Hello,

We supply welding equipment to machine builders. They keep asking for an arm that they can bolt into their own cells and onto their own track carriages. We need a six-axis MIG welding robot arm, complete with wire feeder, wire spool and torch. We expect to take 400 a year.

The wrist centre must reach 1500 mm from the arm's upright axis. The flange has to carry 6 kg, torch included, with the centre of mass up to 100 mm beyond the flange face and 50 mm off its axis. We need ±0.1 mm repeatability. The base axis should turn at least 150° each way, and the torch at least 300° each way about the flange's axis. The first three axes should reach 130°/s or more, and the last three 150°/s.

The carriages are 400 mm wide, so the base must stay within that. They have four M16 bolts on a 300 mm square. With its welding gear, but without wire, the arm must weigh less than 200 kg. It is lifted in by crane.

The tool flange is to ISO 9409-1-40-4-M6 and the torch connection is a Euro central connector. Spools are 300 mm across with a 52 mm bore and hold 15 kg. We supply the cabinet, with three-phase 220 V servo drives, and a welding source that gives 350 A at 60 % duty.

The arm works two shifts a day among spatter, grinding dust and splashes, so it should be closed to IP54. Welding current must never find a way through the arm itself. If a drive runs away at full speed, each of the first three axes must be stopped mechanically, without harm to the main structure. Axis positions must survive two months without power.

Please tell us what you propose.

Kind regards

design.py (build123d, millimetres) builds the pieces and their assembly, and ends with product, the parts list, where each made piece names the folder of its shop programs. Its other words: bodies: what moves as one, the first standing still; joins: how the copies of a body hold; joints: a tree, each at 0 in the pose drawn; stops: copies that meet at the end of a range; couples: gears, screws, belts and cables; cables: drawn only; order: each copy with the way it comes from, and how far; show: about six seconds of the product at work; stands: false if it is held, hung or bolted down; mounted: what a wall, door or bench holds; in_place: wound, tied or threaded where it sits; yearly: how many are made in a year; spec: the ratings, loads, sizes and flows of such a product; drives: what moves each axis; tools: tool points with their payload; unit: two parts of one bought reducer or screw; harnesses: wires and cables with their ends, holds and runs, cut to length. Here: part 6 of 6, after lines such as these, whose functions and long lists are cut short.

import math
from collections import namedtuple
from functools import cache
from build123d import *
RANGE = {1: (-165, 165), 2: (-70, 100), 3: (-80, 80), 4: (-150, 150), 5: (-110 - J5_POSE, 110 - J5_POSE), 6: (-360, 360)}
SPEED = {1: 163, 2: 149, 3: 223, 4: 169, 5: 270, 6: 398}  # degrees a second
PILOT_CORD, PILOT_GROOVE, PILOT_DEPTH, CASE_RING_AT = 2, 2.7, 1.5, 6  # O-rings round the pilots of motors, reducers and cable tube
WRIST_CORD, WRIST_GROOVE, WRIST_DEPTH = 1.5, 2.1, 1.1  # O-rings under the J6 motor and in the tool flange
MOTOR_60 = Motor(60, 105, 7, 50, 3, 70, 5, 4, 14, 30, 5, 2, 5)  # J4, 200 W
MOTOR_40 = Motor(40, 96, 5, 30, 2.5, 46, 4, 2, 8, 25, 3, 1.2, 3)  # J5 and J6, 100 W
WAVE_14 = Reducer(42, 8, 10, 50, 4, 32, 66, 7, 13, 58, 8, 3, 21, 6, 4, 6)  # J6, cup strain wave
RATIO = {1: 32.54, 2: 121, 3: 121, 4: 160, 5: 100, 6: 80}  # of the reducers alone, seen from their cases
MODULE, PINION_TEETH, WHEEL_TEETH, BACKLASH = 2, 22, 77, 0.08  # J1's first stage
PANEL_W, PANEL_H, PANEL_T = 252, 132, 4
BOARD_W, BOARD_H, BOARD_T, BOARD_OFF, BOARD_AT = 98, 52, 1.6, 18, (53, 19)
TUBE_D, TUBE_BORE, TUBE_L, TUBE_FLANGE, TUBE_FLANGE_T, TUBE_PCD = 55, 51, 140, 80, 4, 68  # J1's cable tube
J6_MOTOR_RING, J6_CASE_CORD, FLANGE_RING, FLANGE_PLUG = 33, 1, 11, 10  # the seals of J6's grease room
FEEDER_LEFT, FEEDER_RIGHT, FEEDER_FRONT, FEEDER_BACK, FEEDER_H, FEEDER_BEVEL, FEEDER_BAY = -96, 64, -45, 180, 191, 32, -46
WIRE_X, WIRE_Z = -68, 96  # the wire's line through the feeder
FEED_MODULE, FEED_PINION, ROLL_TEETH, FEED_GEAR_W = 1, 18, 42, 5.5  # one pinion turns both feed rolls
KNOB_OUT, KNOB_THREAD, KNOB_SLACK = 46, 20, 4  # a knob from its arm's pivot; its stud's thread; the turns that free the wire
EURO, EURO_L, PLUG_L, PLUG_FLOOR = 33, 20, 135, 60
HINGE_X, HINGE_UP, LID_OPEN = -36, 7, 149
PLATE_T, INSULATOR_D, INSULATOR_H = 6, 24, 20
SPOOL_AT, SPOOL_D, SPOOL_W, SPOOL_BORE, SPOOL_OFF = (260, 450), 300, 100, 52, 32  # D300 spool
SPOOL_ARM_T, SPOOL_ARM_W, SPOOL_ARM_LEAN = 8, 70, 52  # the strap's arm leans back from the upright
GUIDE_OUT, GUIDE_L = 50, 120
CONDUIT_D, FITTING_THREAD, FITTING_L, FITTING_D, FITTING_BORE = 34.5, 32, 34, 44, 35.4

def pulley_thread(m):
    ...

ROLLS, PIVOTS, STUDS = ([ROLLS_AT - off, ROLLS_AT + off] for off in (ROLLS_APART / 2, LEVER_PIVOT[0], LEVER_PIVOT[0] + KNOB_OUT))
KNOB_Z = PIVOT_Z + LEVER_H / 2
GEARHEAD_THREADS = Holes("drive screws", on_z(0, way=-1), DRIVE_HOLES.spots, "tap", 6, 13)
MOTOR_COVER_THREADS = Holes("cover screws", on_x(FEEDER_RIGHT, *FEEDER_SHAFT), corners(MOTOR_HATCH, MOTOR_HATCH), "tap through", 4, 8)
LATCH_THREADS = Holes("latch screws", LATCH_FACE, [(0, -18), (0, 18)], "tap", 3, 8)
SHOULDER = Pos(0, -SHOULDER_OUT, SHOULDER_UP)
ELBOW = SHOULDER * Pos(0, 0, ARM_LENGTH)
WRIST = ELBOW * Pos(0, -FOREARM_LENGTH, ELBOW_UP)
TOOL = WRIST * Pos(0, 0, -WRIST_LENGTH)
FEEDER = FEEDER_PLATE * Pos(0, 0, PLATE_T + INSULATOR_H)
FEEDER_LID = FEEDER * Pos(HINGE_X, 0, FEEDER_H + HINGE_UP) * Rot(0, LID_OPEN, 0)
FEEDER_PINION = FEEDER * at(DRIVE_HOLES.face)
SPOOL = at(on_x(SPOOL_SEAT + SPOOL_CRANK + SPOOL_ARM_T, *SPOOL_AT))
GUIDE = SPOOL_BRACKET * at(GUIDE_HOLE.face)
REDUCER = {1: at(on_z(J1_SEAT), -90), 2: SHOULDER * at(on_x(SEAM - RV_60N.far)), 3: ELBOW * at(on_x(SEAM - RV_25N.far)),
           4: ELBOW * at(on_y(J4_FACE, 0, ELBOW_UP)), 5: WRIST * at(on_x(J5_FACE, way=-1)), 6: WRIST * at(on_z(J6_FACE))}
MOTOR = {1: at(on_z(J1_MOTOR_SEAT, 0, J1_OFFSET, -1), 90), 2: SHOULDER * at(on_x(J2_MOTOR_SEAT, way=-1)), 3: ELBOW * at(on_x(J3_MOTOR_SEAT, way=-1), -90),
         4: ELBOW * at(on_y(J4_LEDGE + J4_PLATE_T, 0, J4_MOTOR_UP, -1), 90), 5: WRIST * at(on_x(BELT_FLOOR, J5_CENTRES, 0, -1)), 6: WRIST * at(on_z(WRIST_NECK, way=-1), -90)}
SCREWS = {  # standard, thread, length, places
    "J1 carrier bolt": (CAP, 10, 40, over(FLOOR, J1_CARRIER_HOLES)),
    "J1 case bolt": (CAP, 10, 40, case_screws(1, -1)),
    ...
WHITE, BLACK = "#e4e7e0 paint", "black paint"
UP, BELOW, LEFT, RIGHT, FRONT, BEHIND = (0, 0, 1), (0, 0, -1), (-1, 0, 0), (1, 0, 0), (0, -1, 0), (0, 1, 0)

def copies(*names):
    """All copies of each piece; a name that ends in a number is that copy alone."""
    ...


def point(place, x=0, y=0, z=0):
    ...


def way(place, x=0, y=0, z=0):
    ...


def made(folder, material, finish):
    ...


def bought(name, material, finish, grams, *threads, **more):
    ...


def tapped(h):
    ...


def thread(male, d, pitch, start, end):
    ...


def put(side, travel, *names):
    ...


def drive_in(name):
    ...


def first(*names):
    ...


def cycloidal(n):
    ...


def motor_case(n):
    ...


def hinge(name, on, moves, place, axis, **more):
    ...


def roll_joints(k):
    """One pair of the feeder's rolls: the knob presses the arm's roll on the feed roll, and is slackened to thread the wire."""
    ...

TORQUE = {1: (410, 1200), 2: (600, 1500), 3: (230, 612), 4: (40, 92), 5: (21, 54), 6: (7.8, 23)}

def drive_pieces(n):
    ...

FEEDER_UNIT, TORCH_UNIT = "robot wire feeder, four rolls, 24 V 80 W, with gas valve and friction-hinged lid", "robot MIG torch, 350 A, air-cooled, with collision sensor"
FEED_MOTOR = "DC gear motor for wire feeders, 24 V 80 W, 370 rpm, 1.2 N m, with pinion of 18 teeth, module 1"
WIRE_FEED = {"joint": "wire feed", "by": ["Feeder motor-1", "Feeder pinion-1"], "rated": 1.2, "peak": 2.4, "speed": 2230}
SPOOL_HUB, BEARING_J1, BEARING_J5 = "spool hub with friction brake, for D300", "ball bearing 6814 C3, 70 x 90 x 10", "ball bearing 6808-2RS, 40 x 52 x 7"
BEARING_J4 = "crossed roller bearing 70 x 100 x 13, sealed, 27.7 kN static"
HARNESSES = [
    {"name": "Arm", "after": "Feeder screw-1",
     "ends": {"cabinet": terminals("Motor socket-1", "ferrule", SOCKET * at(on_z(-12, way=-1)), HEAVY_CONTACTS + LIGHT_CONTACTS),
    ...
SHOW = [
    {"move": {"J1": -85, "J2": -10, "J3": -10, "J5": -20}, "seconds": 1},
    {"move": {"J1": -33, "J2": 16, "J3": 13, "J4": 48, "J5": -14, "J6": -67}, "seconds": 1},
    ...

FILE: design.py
product = {
    "name": "Six-axis MIG welding robot, 1500 mm, 6 kg",
    "yearly": 400,
    "pieces": {  # the foundry stress-relieves the iron castings and heat-treats those of A356 to T6
        "Base": made("base", "ductile iron", WHITE),
        "Turret": made("turret", "ductile iron", WHITE),
        "Lower arm": made("lower_arm", "aluminium A356", WHITE),
        "Elbow housing": made("elbow_housing", "aluminium A356", WHITE),
        "Forearm": made("forearm", "aluminium A356", WHITE),
        "Hood": made("hood", "aluminium A356", WHITE),
        "Shoulder cap": made("shoulder_cap", "aluminium A356", WHITE),
        "Elbow cap": made("elbow_cap", "aluminium A356", WHITE),
        "Back cover": made("back_cover", "aluminium A356", WHITE),
        "Side cover": made("side_cover", "aluminium A356", WHITE),
        "Wrist body": made("wrist_body", "aluminium A356", WHITE),
        "J4 hub": made("j4_hub", "steel C45", WHITE),
        "J6 housing": made("j6_housing", "aluminium 6061-T6", WHITE),
        "Hatch": made("hatch", "aluminium 5052-H32", WHITE),
        "Wrist lid": made("wrist_lid", "aluminium 5052-H32", WHITE),
        "Connector plate": made("connector_plate", "mild steel S235", WHITE),
        "Bottom cover": made("bottom_cover", "steel DC01", "zinc steel"),
        "Encoder board": made("encoder_board", "FR4", "green plastic"),
        "Cable tube": made("cable_tube", "steel C45", "blackened steel"),
        "Centre gear": made("centre_gear", "case-hardening steel 16MnCr5", "steel"),
        "Pinion": made("pinion", "case-hardening steel 16MnCr5", "steel"),
        "Shaft washer": made("shaft_washer", "steel C45", "blackened steel"),
        "Tie bracket": made("tie_bracket", "steel DC01", "zinc steel"),
        "Port cover": made("port_cover", "aluminium 5052-H32", WHITE),
        "J4 pulley": made("j4_pulley", "aluminium 6061-T6", "aluminium"),
        "J4 motor plate": made("j4_motor_plate", "mild steel S235", "zinc steel"),
        "J5 motor plate": made("j5_motor_plate", "mild steel S235", "zinc steel"),
        "J4 liner": made("j4_liner", "acetal (POM)", "white plastic"),
        "Trunnion": made("trunnion", "steel C45", "blackened steel"),
        "Tool flange": made("tool_flange", "steel C45", "blackened steel"),
        "Torch bracket": made("torch_bracket", "aluminium 6061-T6", "aluminium"),
        "Torch clamp": made("torch_clamp", "aluminium 6061-T6", "aluminium"),
        "J2 stop dog": made("j2_stop_dog", "steel C45", "blackened steel"),
        "J3 stop dog": made("j3_stop_dog", "steel C45", "blackened steel"),
        "Connector gasket": made("connector_gasket", "rubber NBR", "black rubber"),
        "Side gasket": made("side_gasket", "rubber NBR", "black rubber"),
        "Hatch gasket": made("hatch_gasket", "rubber NBR", "black rubber"),
        "Wrist gasket": made("wrist_gasket", "rubber NBR", "black rubber"),
        "Feeder plate": made("feeder_plate", "structural steel S355", "dark grey paint"),
        "Hose stay": made("hose_stay", "alloy steel 42CrMo4", "dark grey paint"),
        "Hose ring": made("hose_ring", "alloy steel 42CrMo4", "light grey paint"),
        "Spool bracket": made("spool_bracket", "structural steel S355", "grey paint"),
        "J4 bearing cap": made("j4_bearing_cap", "steel C45", WHITE),
        "Torch clamp cap": made("torch_clamp_cap", "aluminium 6061-T6", "aluminium"),
        "Insulating disc": made("insulating_disc", "phenolic laminate", "black plastic"),
        "Cable mast": made("cable_mast", "mild steel S235", "zinc steel"),
        "Tube bush": made("tube_bush", "acetal (POM)", "white plastic"),
        "Trunnion bush": made("trunnion_bush", "acetal (POM)", "white plastic"),
        **{f"J{n} buffer": made(f"j{n}_buffer", "rubber", "#d9a521 rubber") for n in (1, 2, 3)},  # cast polyurethane, 60 Shore D
        "J1 stop block": made("j1_stop_block", "steel C45", "blackened steel"),
        "J1 stop pin": made("j1_stop_pin", "mild steel S235", "blackened steel"),
        "J4 sleeve": made("j4_sleeve", "steel C45", "blackened steel"),
        "J4 spacer": made("j4_spacer", "aluminium 6061-T6", "aluminium"),
        "J4 flexplate": made("j4_flexplate", "spring steel", "blackened steel"),
        **{f"{name} gasket": made(f"{name.lower()}_gasket", "rubber NBR", "black rubber") for name in ("Port", "Hood", "Shoulder", "Elbow", "Back", "Bottom")},
        **{name: piece for n in MOTOR for name, piece in drive_pieces(n).items()},
        "J1 bearing outer ring": bought(BEARING_J1, "bearing steel", "ground steel", 78),
        "J1 bearing inner ring": bought(BEARING_J1, "bearing steel", "ground steel", 58),
        "J4 bearing outer ring": bought(BEARING_J4, "bearing steel", "ground steel", 200),
        "J4 bearing inner ring": bought(BEARING_J4, "bearing steel", "ground steel", 150),
        "J5 bearing outer ring": bought(BEARING_J5, "bearing steel", "ground steel", 18),
        "J5 bearing inner ring": bought(BEARING_J5, "bearing steel", "ground steel", 14),
        "Tube seal": bought("rotary shaft seal 55 x 72 x 8, type A, nbr", "rubber", "black rubber", 25),
        "J4 motor pulley": bought("timing pulley HTD 3M, 48 teeth, 9 mm belt, bore 14, keyway", "aluminium 6061", "aluminium", 58, *tapped(pulley_thread(MOTOR_60))),
        "J5 pulley": bought("timing pulley HTD 3M, 30 teeth, 9 mm belt, bore 8, keyway", "aluminium 6061", "aluminium", 24, *tapped(pulley_thread(MOTOR_40))),
        "J4 belt": bought("timing belt round-tooth 3 mm, 9 wide, endless, 255 long, 85 teeth", "rubber", "black rubber", 5, flexible=True),
        "J5 belt": bought("timing belt round-tooth 3 mm, 9 wide, endless, 330 long, 110 teeth", "rubber", "black rubber", 6.5, flexible=True),
        "Tube O-ring": {"bought": f"ORING {TUBE_D}x{PILOT_CORD}"},
        "J6 O-ring": {"bought": f"ORING {FLANGE_RING}x{WRIST_CORD}"},
        "J6 case O-ring": {"bought": f"ORING {WAVE_14.body}x{J6_CASE_CORD}"},
        "J6 motor O-ring": {"bought": f"ORING {J6_MOTOR_RING}x{WRIST_CORD}"},
        "Flange plug": bought("cup plug DIN443 10", "steel", "zinc steel", 1),
        "Flange pin": bought("ceramic locating pin 6 x 16, insulating", "zirconia ceramic", "white ceramic", 2.7),
        "Insulating bush": bought("insulating flanged bush for M6, 8 x 9, glass-epoxy", "phenolic laminate", "black plastic", 0.8),
        "Earth bar": bought("earth terminal bar, 10 ways, 6 mm2", "brass", "brass", 90),
        "Grease plug": bought("screw plug DIN908 M10x1, steel, hexagon socket 5, with captive seal", "steel", "zinc steel", 7.3, thread(True, 10, 1, 0, -8)),
        "Motor socket": bought("heavy-duty modular bulkhead connector 16 B, 6 crimp pins 40 A, 24 crimp pins 10 A, leading earth, 250 V", "aluminium", "grey paint", 260),
        "Encoder socket": bought("screened signal bulkhead socket M23, 17 poles, 125 V 7 A", "brass", "nickel brass", 60, thread(True, 25, 1.5, 0, -14)),
        "Stop socket": bought("bulkhead socket M12, A-coded, M16 body, 60 V 4 A", "brass", "nickel brass", 14, thread(True, 16, 1, 0, -14)),
        "Weld socket": bought("welding panel connector 70-95, insulated, 500 A", "brass", "black plastic", 160, thread(True, 30, 1.5, 0, -14)),
        "Gas inlet": bought("push-in bulkhead Y union, 6 mm hose to two of 4 mm", "brass", "nickel brass", 30, thread(True, 14, 1, 0, -14)),
        "Control socket": bought("feeder control bulkhead socket M16, 6 poles, 125 V 5 A", "brass", "nickel brass", 14, thread(True, 16, 1, 0, -14)),
        "Encoder socket nut": bought("hex lock nut M25x1.5", "brass", "nickel brass", 10, thread(False, 25, 1.5, 0, 4)),
        "Stop socket nut": bought("hex lock nut M16x1", "brass", "nickel brass", 6, thread(False, 16, 1, 0, 4)),
        "Weld socket nut": bought("hex lock nut M30x1.5", "brass", "nickel brass", 12, thread(False, 30, 1.5, 0, 4)),
        "Gas inlet nut": bought("hex lock nut M14x1", "brass", "nickel brass", 5, thread(False, 14, 1, 0, 4)),
        "Control socket nut": bought("hex lock nut M16x1", "brass", "nickel brass", 6, thread(False, 16, 1, 0, 4)),
        "Board standoff": bought("hexagon standoff M3 x 18 + 4, male-female", "brass", "brass", 4, thread(True, 3, 0.5, 0, -PANEL_T), thread(False, 3, 0.5, BOARD_OFF, BOARD_OFF - 6)),
        "Trunk tie post": bought("hexagon standoff M4 x 45, male-female", "brass", "brass", 15, thread(True, 4, 0.7, 0, -6)),
        "Lead tie post": bought("hexagon standoff M3 x 18, male-female", "brass", "brass", 4, thread(True, 3, 0.5, 0, -5)),
        "Head tie post": bought("hexagon standoff M4 x 60, male-female", "brass", "brass", 21, thread(True, 4, 0.7, 0, -8)),
        "Wrist tie post": bought("hexagon standoff M3 x 35, male-female", "brass", "brass", 8, thread(True, 3, 0.5, 0, -6)),
        "Conduit fitting": bought("conduit fitting M32 x 1.5 for 34.5 mm corrugated conduit", "PA6", "black plastic", 25, thread(True, FITTING_THREAD, 1.5, 0, -12)),
        "Weld conduit fitting": bought("conduit fitting M32 x 1.5 for 34.5 mm corrugated conduit", "PA6", "black plastic", 25, thread(True, FITTING_THREAD, 1.5, 0, -12)),
        "Conduit elbow": bought("conduit fitting M32 x 1.5, 45 degree elbow, with face seal, for 34.5 mm corrugated conduit", "PA6", "black plastic", 40, thread(True, FITTING_THREAD, 1.5, 0, -12)),
        "Conduit nut": bought("hex lock nut M32x1.5", "brass", "nickel brass", 13, thread(False, FITTING_THREAD, 1.5, 0, 4)),
        "P-clip": bought("cushioned conduit clip for 34.5 mm conduit", "zinc steel", "black rubber", 20),
        "Insulator": bought("standoff insulator 24 x 20, M6 male-female", "bakelite", "black plastic", 22, thread(True, 6, 1, 0, -PLATE_T), thread(False, 6, 1, INSULATOR_H, INSULATOR_H - 9)),
        "Feeder case": bought(FEEDER_UNIT, "steel", BLACK, 2180, *tapped(MOTOR_COVER_THREADS)),
        "Feeder drive": bought(FEEDER_UNIT, "aluminium", "aluminium", 720,
                               {"male": True, "d": EURO, "pitch": 2, "from": [WIRE_X, FEEDER_FRONT - 8, WIRE_Z], "to": [WIRE_X, FEEDER_FRONT - EURO_L, WIRE_Z]},
                               *[{"male": True, "d": 6, "pitch": 1, "from": [WIRE_X, y, KNOB_Z - 2], "to": [WIRE_X, y, KNOB_Z + KNOB_THREAD]} for y in STUDS]),
        "Feeder cover": bought(FEEDER_UNIT, "steel", BLACK, 168),
        "Feeder motor": bought(FEED_MOTOR, "steel", BLACK, 1900, *tapped(GEARHEAD_THREADS)),
        "Feeder pinion": bought(FEED_MOTOR, "steel", "bright steel", 43),
        "Feed roll": bought(FEEDER_UNIT, "steel", "bright steel", 203),
        "Pressure arm": bought(FEEDER_UNIT, "aluminium", "aluminium", 42),
        "Pressure roll": bought(FEEDER_UNIT, "steel", "bright steel", 41),
        "Pressure knob": bought("wire feeder pressure knob M6", "PA6", "black plastic", 14, thread(False, 6, 1, 0, 24)),
        "Feeder lid": bought(FEEDER_UNIT, "steel", "light grey paint", 600),
        "Feeder latch": bought("push-to-close door catch 30 x 56", "PA6", "black plastic", 20, *tapped(LATCH_THREADS)),
        "Torch body": bought(TORCH_UNIT, "aluminium", "black plastic", 950),
        "Torch nut": bought(TORCH_UNIT, "brass", "brass", 90),
        "Torch neck": bought(TORCH_UNIT, "copper", "black rubber", 170),
        "Torch nozzle": bought(TORCH_UNIT, "brass", "brass", 110),
        "Torch plug": bought("Euro torch plug with nut and bend guard, 400 A", "PA6", "black plastic", 260, thread(False, EURO, 2, -11, 0)),
        "Spool axle": bought(SPOOL_HUB, "steel", BLACK, 520, thread(False, 10, 1.5, 0, 22)),
        "Spool hub": bought(SPOOL_HUB, "PA6", "black plastic", 230, thread(True, 48, 3, SPOOL_OFF + SPOOL_W - 2, SPOOL_OFF + SPOOL_W + 16)),
        "Spool nut": bought("spool hub nut M48 x 3", "PA6", "black plastic", 35, thread(False, 48, 3, 0, 18)),
        "Spool": bought("wire spool D300, clear, empty", "PS", "clear", 680),
        "Wire guide": bought("insulating wire liner end fitting M16, with trumpet inlet", "PA6-GF30", "black plastic", 38, thread(True, 16, 1.5, 0, -SPOOL_ARM_T - 12)),
        "Wire guide nut": bought("plastic hex lock nut M16x1.5", "PA6-GF30", "black plastic", 1, thread(False, 16, 1.5, 0, 4)),
        "Earth lock washer": bought("serrated lock washer DIN6798 A M5", "spring steel", "zinc steel", 0.3),
        "Arm earth lock washer": bought("serrated lock washer DIN6798 A M4", "spring steel", "zinc steel", 0.2),
        "Forearm earth lock washer": bought("serrated lock washer DIN6798 A M4", "spring steel", "zinc steel", 0.2),
        "Bracket washer": {"bought": "ISO7089 M6"},
        "J2 carrier washer": {"bought": "ISO7089 M10"},
        "J3 carrier washer": {"bought": "ISO7089 M8"},
        "J4 plate washer": {"bought": "ISO7089 M4"},
        "J5 plate washer": {"bought": "ISO7089 M4"},
        "Dowel": {"bought": "ISO2338 4x12"},
        **{name: {"bought": f"{standard} M{d}x{length}"} for name, (standard, d, length, _) in SCREWS.items()},
        "J2 carrier bolt": {"bought": "ISO4762 M10x45", "finish": "zinc steel"},
        "J3 carrier bolt": {"bought": "ISO4762 M8x40", "finish": "zinc steel"},
        "Forearm screw": {"bought": "ISO4762 M4x14", "finish": "zinc steel"},
    },
    "bodies": {
        "base": copies("Base"),
        "turret": copies("Turret", "J1 reducer case", "J1 lip seal", "J1 case bolt", "J1 bearing outer ring", "Tube seal", *motor_case(1), "J1 motor screw",
                         "Hood", "Hood screw", "Hood gasket", "Cable mast", "Turret tie screw", "Grease plug-2", "Grease plug-3", "Conduit fitting-1", "Weld conduit fitting",
                         "J2 reducer case", "J2 lip seal", "J2 case bolt", "J2 stop dog", "J2 stop screw", *motor_case(2), "J2 motor screw", "Shoulder cap", "Shoulder cap screw",
                         "Shoulder gasket", "J1 case O-ring", "J1 motor O-ring", "J2 case O-ring", "J2 motor O-ring", "Spool bracket", "Spool bracket screw", "Spool axle", "Axle bolt", "Wire guide", "Wire guide nut"),
        "lower arm": copies("Lower arm", "J2 reducer output", "J2 O-ring", "J2 carrier bolt", "J3 reducer output", "J3 O-ring", "J3 carrier bolt", "J2 buffer", "J3 buffer",
                            "J2 carrier washer", "J3 carrier washer", "Arm earth lock washer", "Arm earth screw",
                            "Grease plug-4", "Grease plug-5", "Port gasket", "Port cover", "Conduit elbow", "Conduit nut", "Port screw", "P-clip-1", "P-clip-2", "Clip screw-1", "Clip screw-2"),
        "elbow": copies("Elbow housing", "J3 reducer case", "J3 lip seal", "J3 case bolt", "J3 stop dog", "J3 stop screw", *motor_case(3), "J3 motor screw", "Elbow cap",
                        "Elbow cap screw", "Grease plug-6", "Conduit fitting-2", "J4 reducer case", "J4 case screw", *motor_case(4), "J4 motor screw", "J4 motor plate",
                        "J4 plate washer", "J4 plate screw", "J4 belt", "Back cover", "Back cover screw", "Feeder plate", "Feeder plate screw", "Hose stay", "Hose ring",
                        "J4 bearing outer ring", "J4 bearing cap", "J4 cap screw", "Elbow gasket", "Back gasket", "Head tie post", "Hatch-2", "Hatch gasket-2", "Belt hatch screw",
                        "J3 case O-ring", "J3 motor O-ring", "P-clip-3", "Clip screw-3", "Torch plug", "Insulator", "Feeder case", "Feeder drive", "Feeder motor", "Feeder drive screw", "Feeder screw",
                        "Feeder cover", "Feeder cover screw"),
        "forearm": copies("Forearm", "J4 reducer output", "J4 hub", "J4 liner", "Liner screw", "J4 output screw", "Forearm screw", "J5 reducer case", "J5 case screw", *motor_case(5),
                          "J5 motor screw", "J5 motor plate", "J5 plate washer", "J5 plate screw", "J5 belt", "Trunnion", "Trunnion screw", "J5 bearing inner ring",
                          "J4 bearing inner ring", "J4 sleeve", "J4 hub screw", "J4 spacer", "J4 flexplate", "Dowel", "Trunnion bush", "Forearm earth screw", "Forearm earth lock washer",
                          "Trunk tie post", "Lead tie post", "Side cover", "Side gasket", "Belt cover screw", "Cable cover screw", "Hatch", "Hatch gasket", "Hatch screw"),
        "wrist": copies("Wrist body", "J5 reducer output", "J5 output screw", "J5 bearing outer ring", "Wrist lid", "Wrist lid screw", "J6 housing", *motor_case(6),
                        "Wrist gasket", "J6 motor screw", "J6 reducer case", "J6 case screw", "J6 motor O-ring", "J6 case O-ring", "Wrist tie post"),
        "flange": copies("Tool flange", "J6 reducer output", "Flange screw", "Torch bracket", "Bracket screw", "Torch clamp", "Clamp screw", "Pinch screw",
                         "J6 O-ring", "Flange plug", "Flange pin", "Insulating disc", "Insulating bush", "Bracket washer", "Torch clamp cap",
                         "Torch body", "Torch nut", "Torch neck", "Torch nozzle"),
        "J1 input": copies("J1 sun gear", "Centre gear", "Centre gear screw", "J1 bearing inner ring"),
        "J1 rotor": copies("J1 motor rotor", "Pinion", "Shaft washer", "Pinion screw"),
        "J2 rotor": copies("J2 motor rotor", "J2 input gear", "J2 draw bolt"),
        "J3 rotor": copies("J3 motor rotor", "J3 input gear", "J3 draw bolt"),
        "J4 input": copies("J4 wave generator", "J4 pulley", "J4 pulley screw"),
        "J4 rotor": copies("J4 motor rotor", "J4 motor pulley", "Pulley set screw-1"),
        "J5 input": copies("J5 wave generator", "J5 pulley-2", "Pulley set screw-3"),
        "J5 rotor": copies("J5 motor rotor", "J5 pulley-1", "Pulley set screw-2"),
        "J6 rotor": copies("J6 motor rotor", "J6 wave generator", "J6 end screw"),
        "feeder lid": copies("Feeder lid", "Feeder latch", "Latch screw"),
        "feeder pinion": copies("Feeder pinion"),
        **{f"{name.lower()} {k}": [f"{name}-{k}"] for name in ("Feed roll", "Pressure arm", "Pressure roll", "Pressure knob") for k in (1, 2)},
        "spool": copies("Spool hub", "Spool", "Spool nut"),
    },
    "joins": [
        ["J1 bearing inner ring-1", "Centre gear-1", "press"], ["J5 bearing outer ring-1", "Wrist body-1", "press"], ["Tube seal-1", "Turret-1", "press"],
        ["J1 bearing outer ring-1", "Turret-1", "press"],  # a K7 push fit, in which the ring finds its own place along the axis
        ["Dowel-1", "J4 hub-1", "press"], ["Flange pin-1", "Tool flange-1", "press"], ["Flange plug-1", "Tool flange-1", "press"],
        ["Tube bush-1", "Cable tube-1", "press"], ["Tube bush-2", "Cable tube-1", "press"], ["Trunnion bush-1", "Trunnion-1", "press"],
        ["J1 stop pin-1", "J1 stop block-1", "press"], ["J1 buffer-1", "J1 stop pin-1", "glue"], *[[buffer, "Lower arm-1", "glue"] for buffer in copies("J2 buffer", "J3 buffer")],
        ["Hose stay-1", "Feeder plate-1", "weld"], ["Hose ring-1", "Hose stay-1", "weld"],
    ],
    # The torch hose is long enough for the whole ranges, and the torch passes in front of its ring. Like any outside hose it is bent hardest
    # with two wrist axes near their ends together, so the welding programs don't dwell there
    "joints": [
        hinge("J1", "base", "turret", REDUCER[1], UP, range=RANGE[1]),
        hinge("J2", "turret", "lower arm", SHOULDER, RIGHT, range=RANGE[2]),
        hinge("J3", "lower arm", "elbow", ELBOW, RIGHT, range=RANGE[3]),
        hinge("J4", "elbow", "forearm", REDUCER[4], FRONT, range=RANGE[4]),
        hinge("J5", "forearm", "wrist", WRIST, RIGHT, range=RANGE[5]),
        hinge("J6", "wrist", "flange", REDUCER[6], BELOW, range=RANGE[6]),
        hinge("J1 input", "turret", "J1 input", REDUCER[1], UP),
        hinge("J1 rotor", "turret", "J1 rotor", MOTOR[1], UP),
        hinge("J2 rotor", "turret", "J2 rotor", MOTOR[2], RIGHT),
        hinge("J3 rotor", "elbow", "J3 rotor", MOTOR[3], RIGHT),
        hinge("J4 input", "elbow", "J4 input", REDUCER[4], FRONT),
        hinge("J4 rotor", "elbow", "J4 rotor", MOTOR[4], FRONT),
        hinge("J5 input", "forearm", "J5 input", REDUCER[5], RIGHT),
        hinge("J5 rotor", "forearm", "J5 rotor", MOTOR[5], RIGHT),
        hinge("J6 rotor", "wrist", "J6 rotor", MOTOR[6], BELOW),
        # The lid stays open by its friction hinges; shut, its latch takes a keeper in the bay that is left out
        hinge("feeder lid", "elbow", "feeder lid", FEEDER_LID, BEHIND, range=(-LID_OPEN, 0), holds_by=["Feeder lid-1", "Feeder case-1"]),
        hinge("wire feed", "elbow", "feeder pinion", FEEDER_PINION, LEFT),
        *roll_joints(1), *roll_joints(2),
        # The hub's friction brake and its drive pin for the spool are left out
        hinge("spool", "turret", "spool", SPOOL, RIGHT, holds_by=["Spool hub-1", "Spool axle-1"]),
    ],
    "couples": [
        {"follows": "J1 input", "drive": "J1", "ratio": -RATIO[1], "between": ["J1 sun gear-1", "J1 reducer output-1"], "unit": True},
        {"follows": "J1 rotor", "drive": "J1 input", "ratio": -WHEEL_TEETH / PINION_TEETH, "between": ["Pinion-1", "Centre gear-1"]},
        {"follows": "J2 rotor", "drive": "J2", "ratio": RATIO[2], "between": ["J2 input gear-1", "J2 reducer output-1"], "unit": True},
        {"follows": "J3 rotor", "drive": "J3", "ratio": -RATIO[3], "between": ["J3 input gear-1", "J3 reducer output-1"], "unit": True},
        {"follows": "J4 input", "drive": "J4", "ratio": -RATIO[4], "between": ["J4 wave generator-1", "J4 reducer output-1"], "unit": True},
        {"follows": "J4 rotor", "drive": "J4 input", "ratio": 1, "between": ["J4 motor pulley-1", "J4 pulley-1"], "belt": "J4 belt-1"},
        {"follows": "J5 input", "drive": "J5", "ratio": -RATIO[5], "between": ["J5 wave generator-1", "J5 reducer output-1"], "unit": True},
        {"follows": "J5 rotor", "drive": "J5 input", "between": ["J5 pulley-1", "J5 pulley-2"], "belt": "J5 belt-1"},
        {"follows": "J6 rotor", "drive": "J6", "ratio": -RATIO[6], "between": ["J6 wave generator-1", "J6 reducer output-1"], "unit": True},
        *[{"follows": f"feed roll {k}", "drive": "wire feed", "ratio": -FEED_PINION / ROLL_TEETH, "between": [f"Feed roll-{k}", "Feeder pinion-1"]} for k in (1, 2)],
        *[{"follows": f"pressure roll {k}", "drive": f"feed roll {k}", "between": [f"Pressure roll-{k}", f"Feed roll-{k}"], "friction": True} for k in (1, 2)],
    ],
    "stops": [{"joint": f"pressure arm {k}", "at": 0, "between": [f"Pressure roll-{k}", f"Feed roll-{k}"]} for k in (1, 2)],
    "drives": [{"joint": f"J{n}", "by": [f"J{n} motor stator-1", f"J{n} motor rotor-1"], "rated": rated, "peak": peak, "speed": SPEED[n], "brake": True}
               for n, (rated, peak) in TORQUE.items()] + [WIRE_FEED],
    "tools": [{"on": "Tool flange-1", "at": point(TOOL), "payload_kg": 6}],  # torch and bracket, 2 kg, are part of these 6 kg and not on top of them
    "cables": [
        {"d": 7, "finish": "black plastic", "through": [["turret", point(GUIDE, z=GUIDE_L), way(GUIDE, z=1)], ["turret", [185, 660, 775], [-0.3, 0.93, 0.2]],
                                                       ["turret", [30, 925, 817], [-0.74, 0.6, 0.28]], ["lower arm", [-180, 990, 930], [-0.6, -0.33, 0.72]],
                                                       ["lower arm", [-210, 745, 1133], [0.06, -0.85, 0.53]], ["elbow", [-138, 400, 1275], [0.2, -0.93, 0.3]],
                                                       ["elbow", point(FEEDER, WIRE_X, FEEDER_BACK + 12, WIRE_Z), FRONT]]},
    ],
    "harnesses": HARNESSES,
    # The belts are endless: each is looped on while its motor is slid inward (J4's through the belt hatch, where its tension is measured too)
    # The feeder comes with its motor, cover, knobs and latch fitted, and the hose with its plug
    "order": [
        {"group": "centre gear", "steps": [first("Centre gear"), put(UP, 20, "J1 bearing outer ring", "J1 bearing inner ring")]},
        {"group": "J1 gearing", "steps": [*cycloidal(1), put(UP, 40, "@centre gear"), drive_in("Centre gear screw")]},
        {"group": "foot", "steps": [first("Base"), put(UP, 100, "J1 O-ring"), put(BELOW, 80, "Tube O-ring")]},
        {"group": "pedestal", "steps": [
            first("Turret"), put(BELOW, 80, "Tube seal"),
            put(BELOW, 90, "@J1 gearing"), drive_in("J1 case bolt"), put(BELOW, 100, "@foot"), drive_in("J1 carrier bolt"), put(BELOW, 220, "Cable tube"),
            drive_in("Cable tube screw"), put(BELOW, 150, "Tube bush-1", "Tie bracket"), put(RIGHT, 30, "Grease plug-1"), drive_in("Base tie screw"),
            put(BELOW, 80, "Earth lock washer"), drive_in("Earth screw")]},
        {"put": ["@pedestal"]},
        {"group": "J1 stop", "steps": [first("J1 stop block"), put(BEHIND, 100, "J1 stop pin"), put(FRONT, 30, "J1 buffer")]}, put(BEHIND, 150, "@J1 stop"), drive_in("J1 stop screw"),
        put(UP, 200, "Tube bush-2"), put(LEFT, 30, "Grease plug-2"), put(UP, 120, "Grease plug-3", "Cable mast"), drive_in("Turret tie screw"),
        {"group": "J1 motor", "steps": [first(*motor_case(1), "J1 motor rotor"), put(BELOW, 60, "Pinion"), put(BELOW, 20, "Shaft washer"), drive_in("Pinion screw")]},

        put(UP, 100, "J1 motor O-ring"), put(UP, 170, "@J1 motor"), drive_in("J1 motor screw"),
        {"group": "J2 gearing", "steps": cycloidal(2)}, put(LEFT, 60, "@J2 gearing"), put(LEFT, 40, "J2 stop dog"), drive_in("J2 case bolt"), drive_in("J2 stop screw"),
        put(RIGHT, 180, "J2 motor O-ring"), put(RIGHT, 230, *motor_case(2), "J2 motor rotor"), drive_in("J2 motor screw"), drive_in("J2 draw bolt"),
        put(LEFT, 30, "Conduit fitting-1", "Weld conduit fitting"),
        {"group": "lower arm", "steps": [first("Lower arm"), put(RIGHT, 80, "J2 O-ring", "J3 O-ring", "J2 buffer", "J3 buffer"),
                                         put(LEFT, 80, "Arm earth lock washer"), drive_in("Arm earth screw")]},
        put(LEFT, 70, "@lower arm"), put(LEFT, 40, "J2 carrier washer"), drive_in("J2 carrier bolt"),
        {"group": "J3 gearing", "steps": cycloidal(3)},
        {"group": "J4 gearing", "steps": [first("J4 reducer case", "J4 reducer output", "J4 wave generator"), put(BEHIND, 20, "J4 pulley"), drive_in("J4 pulley screw")]},
        {"group": "J4 motor", "steps": [first(*motor_case(4), "J4 motor rotor"), put(FRONT, 40, "J4 motor plate"), drive_in("J4 motor screw"), put(FRONT, 30, "J4 motor pulley"),
                                        put(BELOW, 25, "Pulley set screw-1")]},
        {"group": "hub", "steps": [first("J4 hub"), put(FRONT, 15, "Dowel")]},
        {"group": "J4 bearing", "steps": [first("J4 sleeve"), put(FRONT, 20, "J4 bearing outer ring", "J4 bearing inner ring")]},
        {"group": "elbow", "steps": [
            first("Elbow housing"), put(LEFT, 60, "@J3 gearing"), put(LEFT, 40, "J3 stop dog"), drive_in("J3 case bolt"),
            drive_in("J3 stop screw"), put(RIGHT, 160, "J3 motor O-ring"), put(RIGHT, 190, *motor_case(3), "J3 motor rotor"), drive_in("J3 motor screw"), drive_in("J3 draw bolt"),
            put(FRONT, 80, "@J4 gearing"), drive_in("J4 case screw"), put(FRONT, 30, "@J4 bearing"), put(FRONT, 20, "J4 bearing cap"), drive_in("J4 cap screw"),
            put(FRONT, 20, "@hub"), drive_in("J4 hub screw"), put(FRONT, 50, "J4 spacer"), put(FRONT, 20, "J4 flexplate"), drive_in("J4 output screw"), put(FRONT, 120, "J4 liner"),
            drive_in("Liner screw"), put(BEHIND, 20, "Grease plug-6"), put(LEFT, 30, "Conduit fitting-2")]},
        put(RIGHT, 70, "@elbow"), put(LEFT, 40, "J3 carrier washer"), drive_in("J3 carrier bolt"), put(LEFT, 40, "Grease plug-4", "Grease plug-5"),
        {"group": "wrist body", "steps": [first("Wrist body"), put(RIGHT, 20, "J5 bearing outer ring", "J5 bearing inner ring"),
                                          {"put": copies("Wrist tie post"), "path": [[8, 0, 0], [0, 0, 30]]}]},
        {"group": "trunnion", "steps": [first("Trunnion"), put(RIGHT, 30, "Trunnion bush")]},
        {"group": "tool flange", "steps": [first("Tool flange"), put(BELOW, 20, "Flange plug", "Flange pin"), put(UP, 15, "J6 O-ring")]},
        {"group": "J6 drive", "steps": [first("J6 housing"), put(UP, 10, "J6 motor O-ring"), put(BELOW, 10, "J6 case O-ring"), put(UP, 40, *motor_case(6), "J6 motor rotor"), drive_in("J6 motor screw"),
                                        put(BELOW, 30, "J6 reducer case", "J6 reducer output", "J6 wave generator"), drive_in("J6 end screw")]},
        {"group": "J5 motor", "steps": [first(*motor_case(5), "J5 motor rotor"), put(LEFT, 40, "J5 motor plate"), drive_in("J5 motor screw"), put(LEFT, 30, "J5 pulley-1"),
                                        put(FRONT, 20, "Pulley set screw-2")]},
        {"group": "J5 gearing", "steps": [first("J5 reducer case", "J5 reducer output", "J5 wave generator"), put(LEFT, 30, "J5 pulley-2"), put(FRONT, 40, "Pulley set screw-3")]},
        {"group": "forearm", "steps": [
            first("Forearm"), put(FRONT, 120, "@wrist body"), put(LEFT, 60, "@J5 gearing"), drive_in("J5 case screw"), put(RIGHT, 100, "J5 output screw"),
            put(RIGHT, 40, "@trunnion"), drive_in("Trunnion screw"), put(RIGHT, 40, "Lead tie post", "Forearm earth lock washer"), drive_in("Forearm earth screw"),
            put(BELOW, 130, "@J6 drive"), drive_in("J6 case screw"),
            put(BELOW, 20, "@tool flange"), drive_in("Flange screw"), put(LEFT, 140, "@J5 motor"), {"put": ["J5 belt-1"], "in_place": "wound"},
            put(LEFT, 30, "J5 plate washer"), drive_in("J5 plate screw"), put(UP, 110, "Trunk tie post")]},
        put(FRONT, 30, "@forearm"), *[{"put": copies("Forearm screw")[k:k + 6], "path": [[0, -20, 0], [0, 0, out]]} for k, out in ((0, 200), (6, -200))],
        put(BEHIND, 150, "@J4 motor"), {"put": ["J4 belt-1"], "in_place": "wound"}, put(BEHIND, 120, "J4 plate washer"), drive_in("J4 plate screw"),
        {"put": copies("Head tie post"), "path": [[-10, 0, 0], [0, 90, 0]]},
        *[{"group": f"port {k}", "steps": [first(f"Port cover-{k}"), put(LEFT, 20, f"Conduit elbow-{k}"), put(RIGHT, 15, f"Conduit nut-{k}")]} for k in (1, 2)],
        {"group": "feeder bracket", "steps": [first("Feeder plate"), put(UP, 20, "Hose stay"), put(UP, 20, "Hose ring"), put(UP, 20, "Insulator")]},
        put(UP, 30, "@feeder bracket"), drive_in("Feeder plate screw"),
        put(UP, 30, "Feeder case", "Feeder drive", "Feed roll", "Pressure arm", "Pressure roll", "Feeder lid"), drive_in("Feeder screw"),
        put(RIGHT, 140, "Feeder motor", "Feeder pinion"), drive_in("Feeder drive screw"), put(RIGHT, 15, "Feeder cover"), drive_in("Feeder cover screw"),
        {"put": copies("Pressure knob"), "path": [[0, 0, 21], [-50, 0, 0]]}, put(way(FEEDER_LID, x=1), 30, "Feeder latch"), drive_in("Latch screw"),
        put(LEFT, 20, "Port gasket"), put(LEFT, 30, "@port 1"), put(LEFT, 30, "@port 2"), drive_in("Port screw"),
        put(BEHIND, 40, "Back gasket"), put(BEHIND, 40, "Back cover"), drive_in("Back cover screw"), put(BEHIND, 140, "P-clip-3"), put(BEHIND, 140, "Clip screw-3"),
        put(LEFT, 40, "P-clip-1", "P-clip-2"), put(LEFT, 40, "Clip screw-1", "Clip screw-2"),
        {"group": "connector plate", "steps": [
            first("Connector plate"), put(BEHIND, 30, "Motor socket", "Encoder socket", "Stop socket", "Weld socket", "Gas inlet", "Control socket"), drive_in("Socket screw"),
            put(FRONT, 20, "Encoder socket nut", "Stop socket nut", "Weld socket nut", "Gas inlet nut", "Control socket nut", "Board standoff", "Earth bar"),
            drive_in("Earth bar screw"), put(FRONT, 20, "Encoder board"), drive_in("Board screw")]},
        put(BEHIND, 20, "Connector gasket"), put(BEHIND, 50, "@connector plate"), drive_in("Connector plate screw"), put(BELOW, 20, "Bottom gasket"), put(BELOW, 20, "Bottom cover"), drive_in("Bottom cover screw"),
        put(LEFT, 30, "Side gasket-1"), put(RIGHT, 30, "Side gasket-2"), put(UP, 15, "Hatch gasket", "Wrist gasket"),
        put(UP, 170, "Hood gasket"), put(RIGHT, 60, "Shoulder gasket", "Elbow gasket"),
        put(UP, 170, "Hood"), drive_in("Hood screw"), put(RIGHT, 60, "Shoulder cap", "Elbow cap", "Side cover-2"), drive_in("Shoulder cap screw"), drive_in("Elbow cap screw"),
        drive_in("Cable cover screw"), put(LEFT, 30, "Side cover-1"), drive_in("Belt cover screw"),
        put(UP, 15, "Hatch", "Wrist lid"), drive_in("Hatch screw"), drive_in("Wrist lid screw"),
        put(RIGHT, 15, "Hatch gasket-2"), put(RIGHT, 15, "Hatch-2"), drive_in("Belt hatch screw"), put(BEHIND, 15, "Hatch gasket-3"), put(BEHIND, 15, "Hatch-3"), drive_in("Cell hatch screw"),
        {"group": "spool holder", "steps": [first("Spool bracket"), put(RIGHT, 20, "Spool axle", "Spool hub"), drive_in("Axle bolt"), put(way(GUIDE, z=1), 30, "Wire guide"),
                                            put(way(GUIDE, z=-1), 20, "Wire guide nut")]},
        put(RIGHT, 30, "@spool holder"), drive_in("Spool bracket screw"), put(RIGHT, 130, "Spool"), put(RIGHT, 30, "Spool nut"),
        {"group": "torch holder", "steps": [first("Torch bracket"), put(FRONT, 20, "Torch clamp"), drive_in("Clamp screw")]},
        put(BELOW, 20, "Insulating disc"), put(BELOW, 20, "@torch holder"), put(BELOW, 25, "Insulating bush"), put(BELOW, 10, "Bracket washer"), drive_in("Bracket screw"),
        put(FRONT, 60, "Torch body", "Torch nut", "Torch neck", "Torch nozzle"), put(FRONT, 30, "Torch clamp cap"), drive_in("Pinch screw"), put(FRONT, 20, "Torch plug"),
    ],
    "show": SHOW,
    "stands": False,
    "mounted": copies("Base"),  # it stands only when bolted down, to a floor plate or a track's carriage
    "spec": {"grams": 163000,
             "mates": [["Base-1", "holes 300"], ["Tool flange-1", "PCD 40"]]},
}
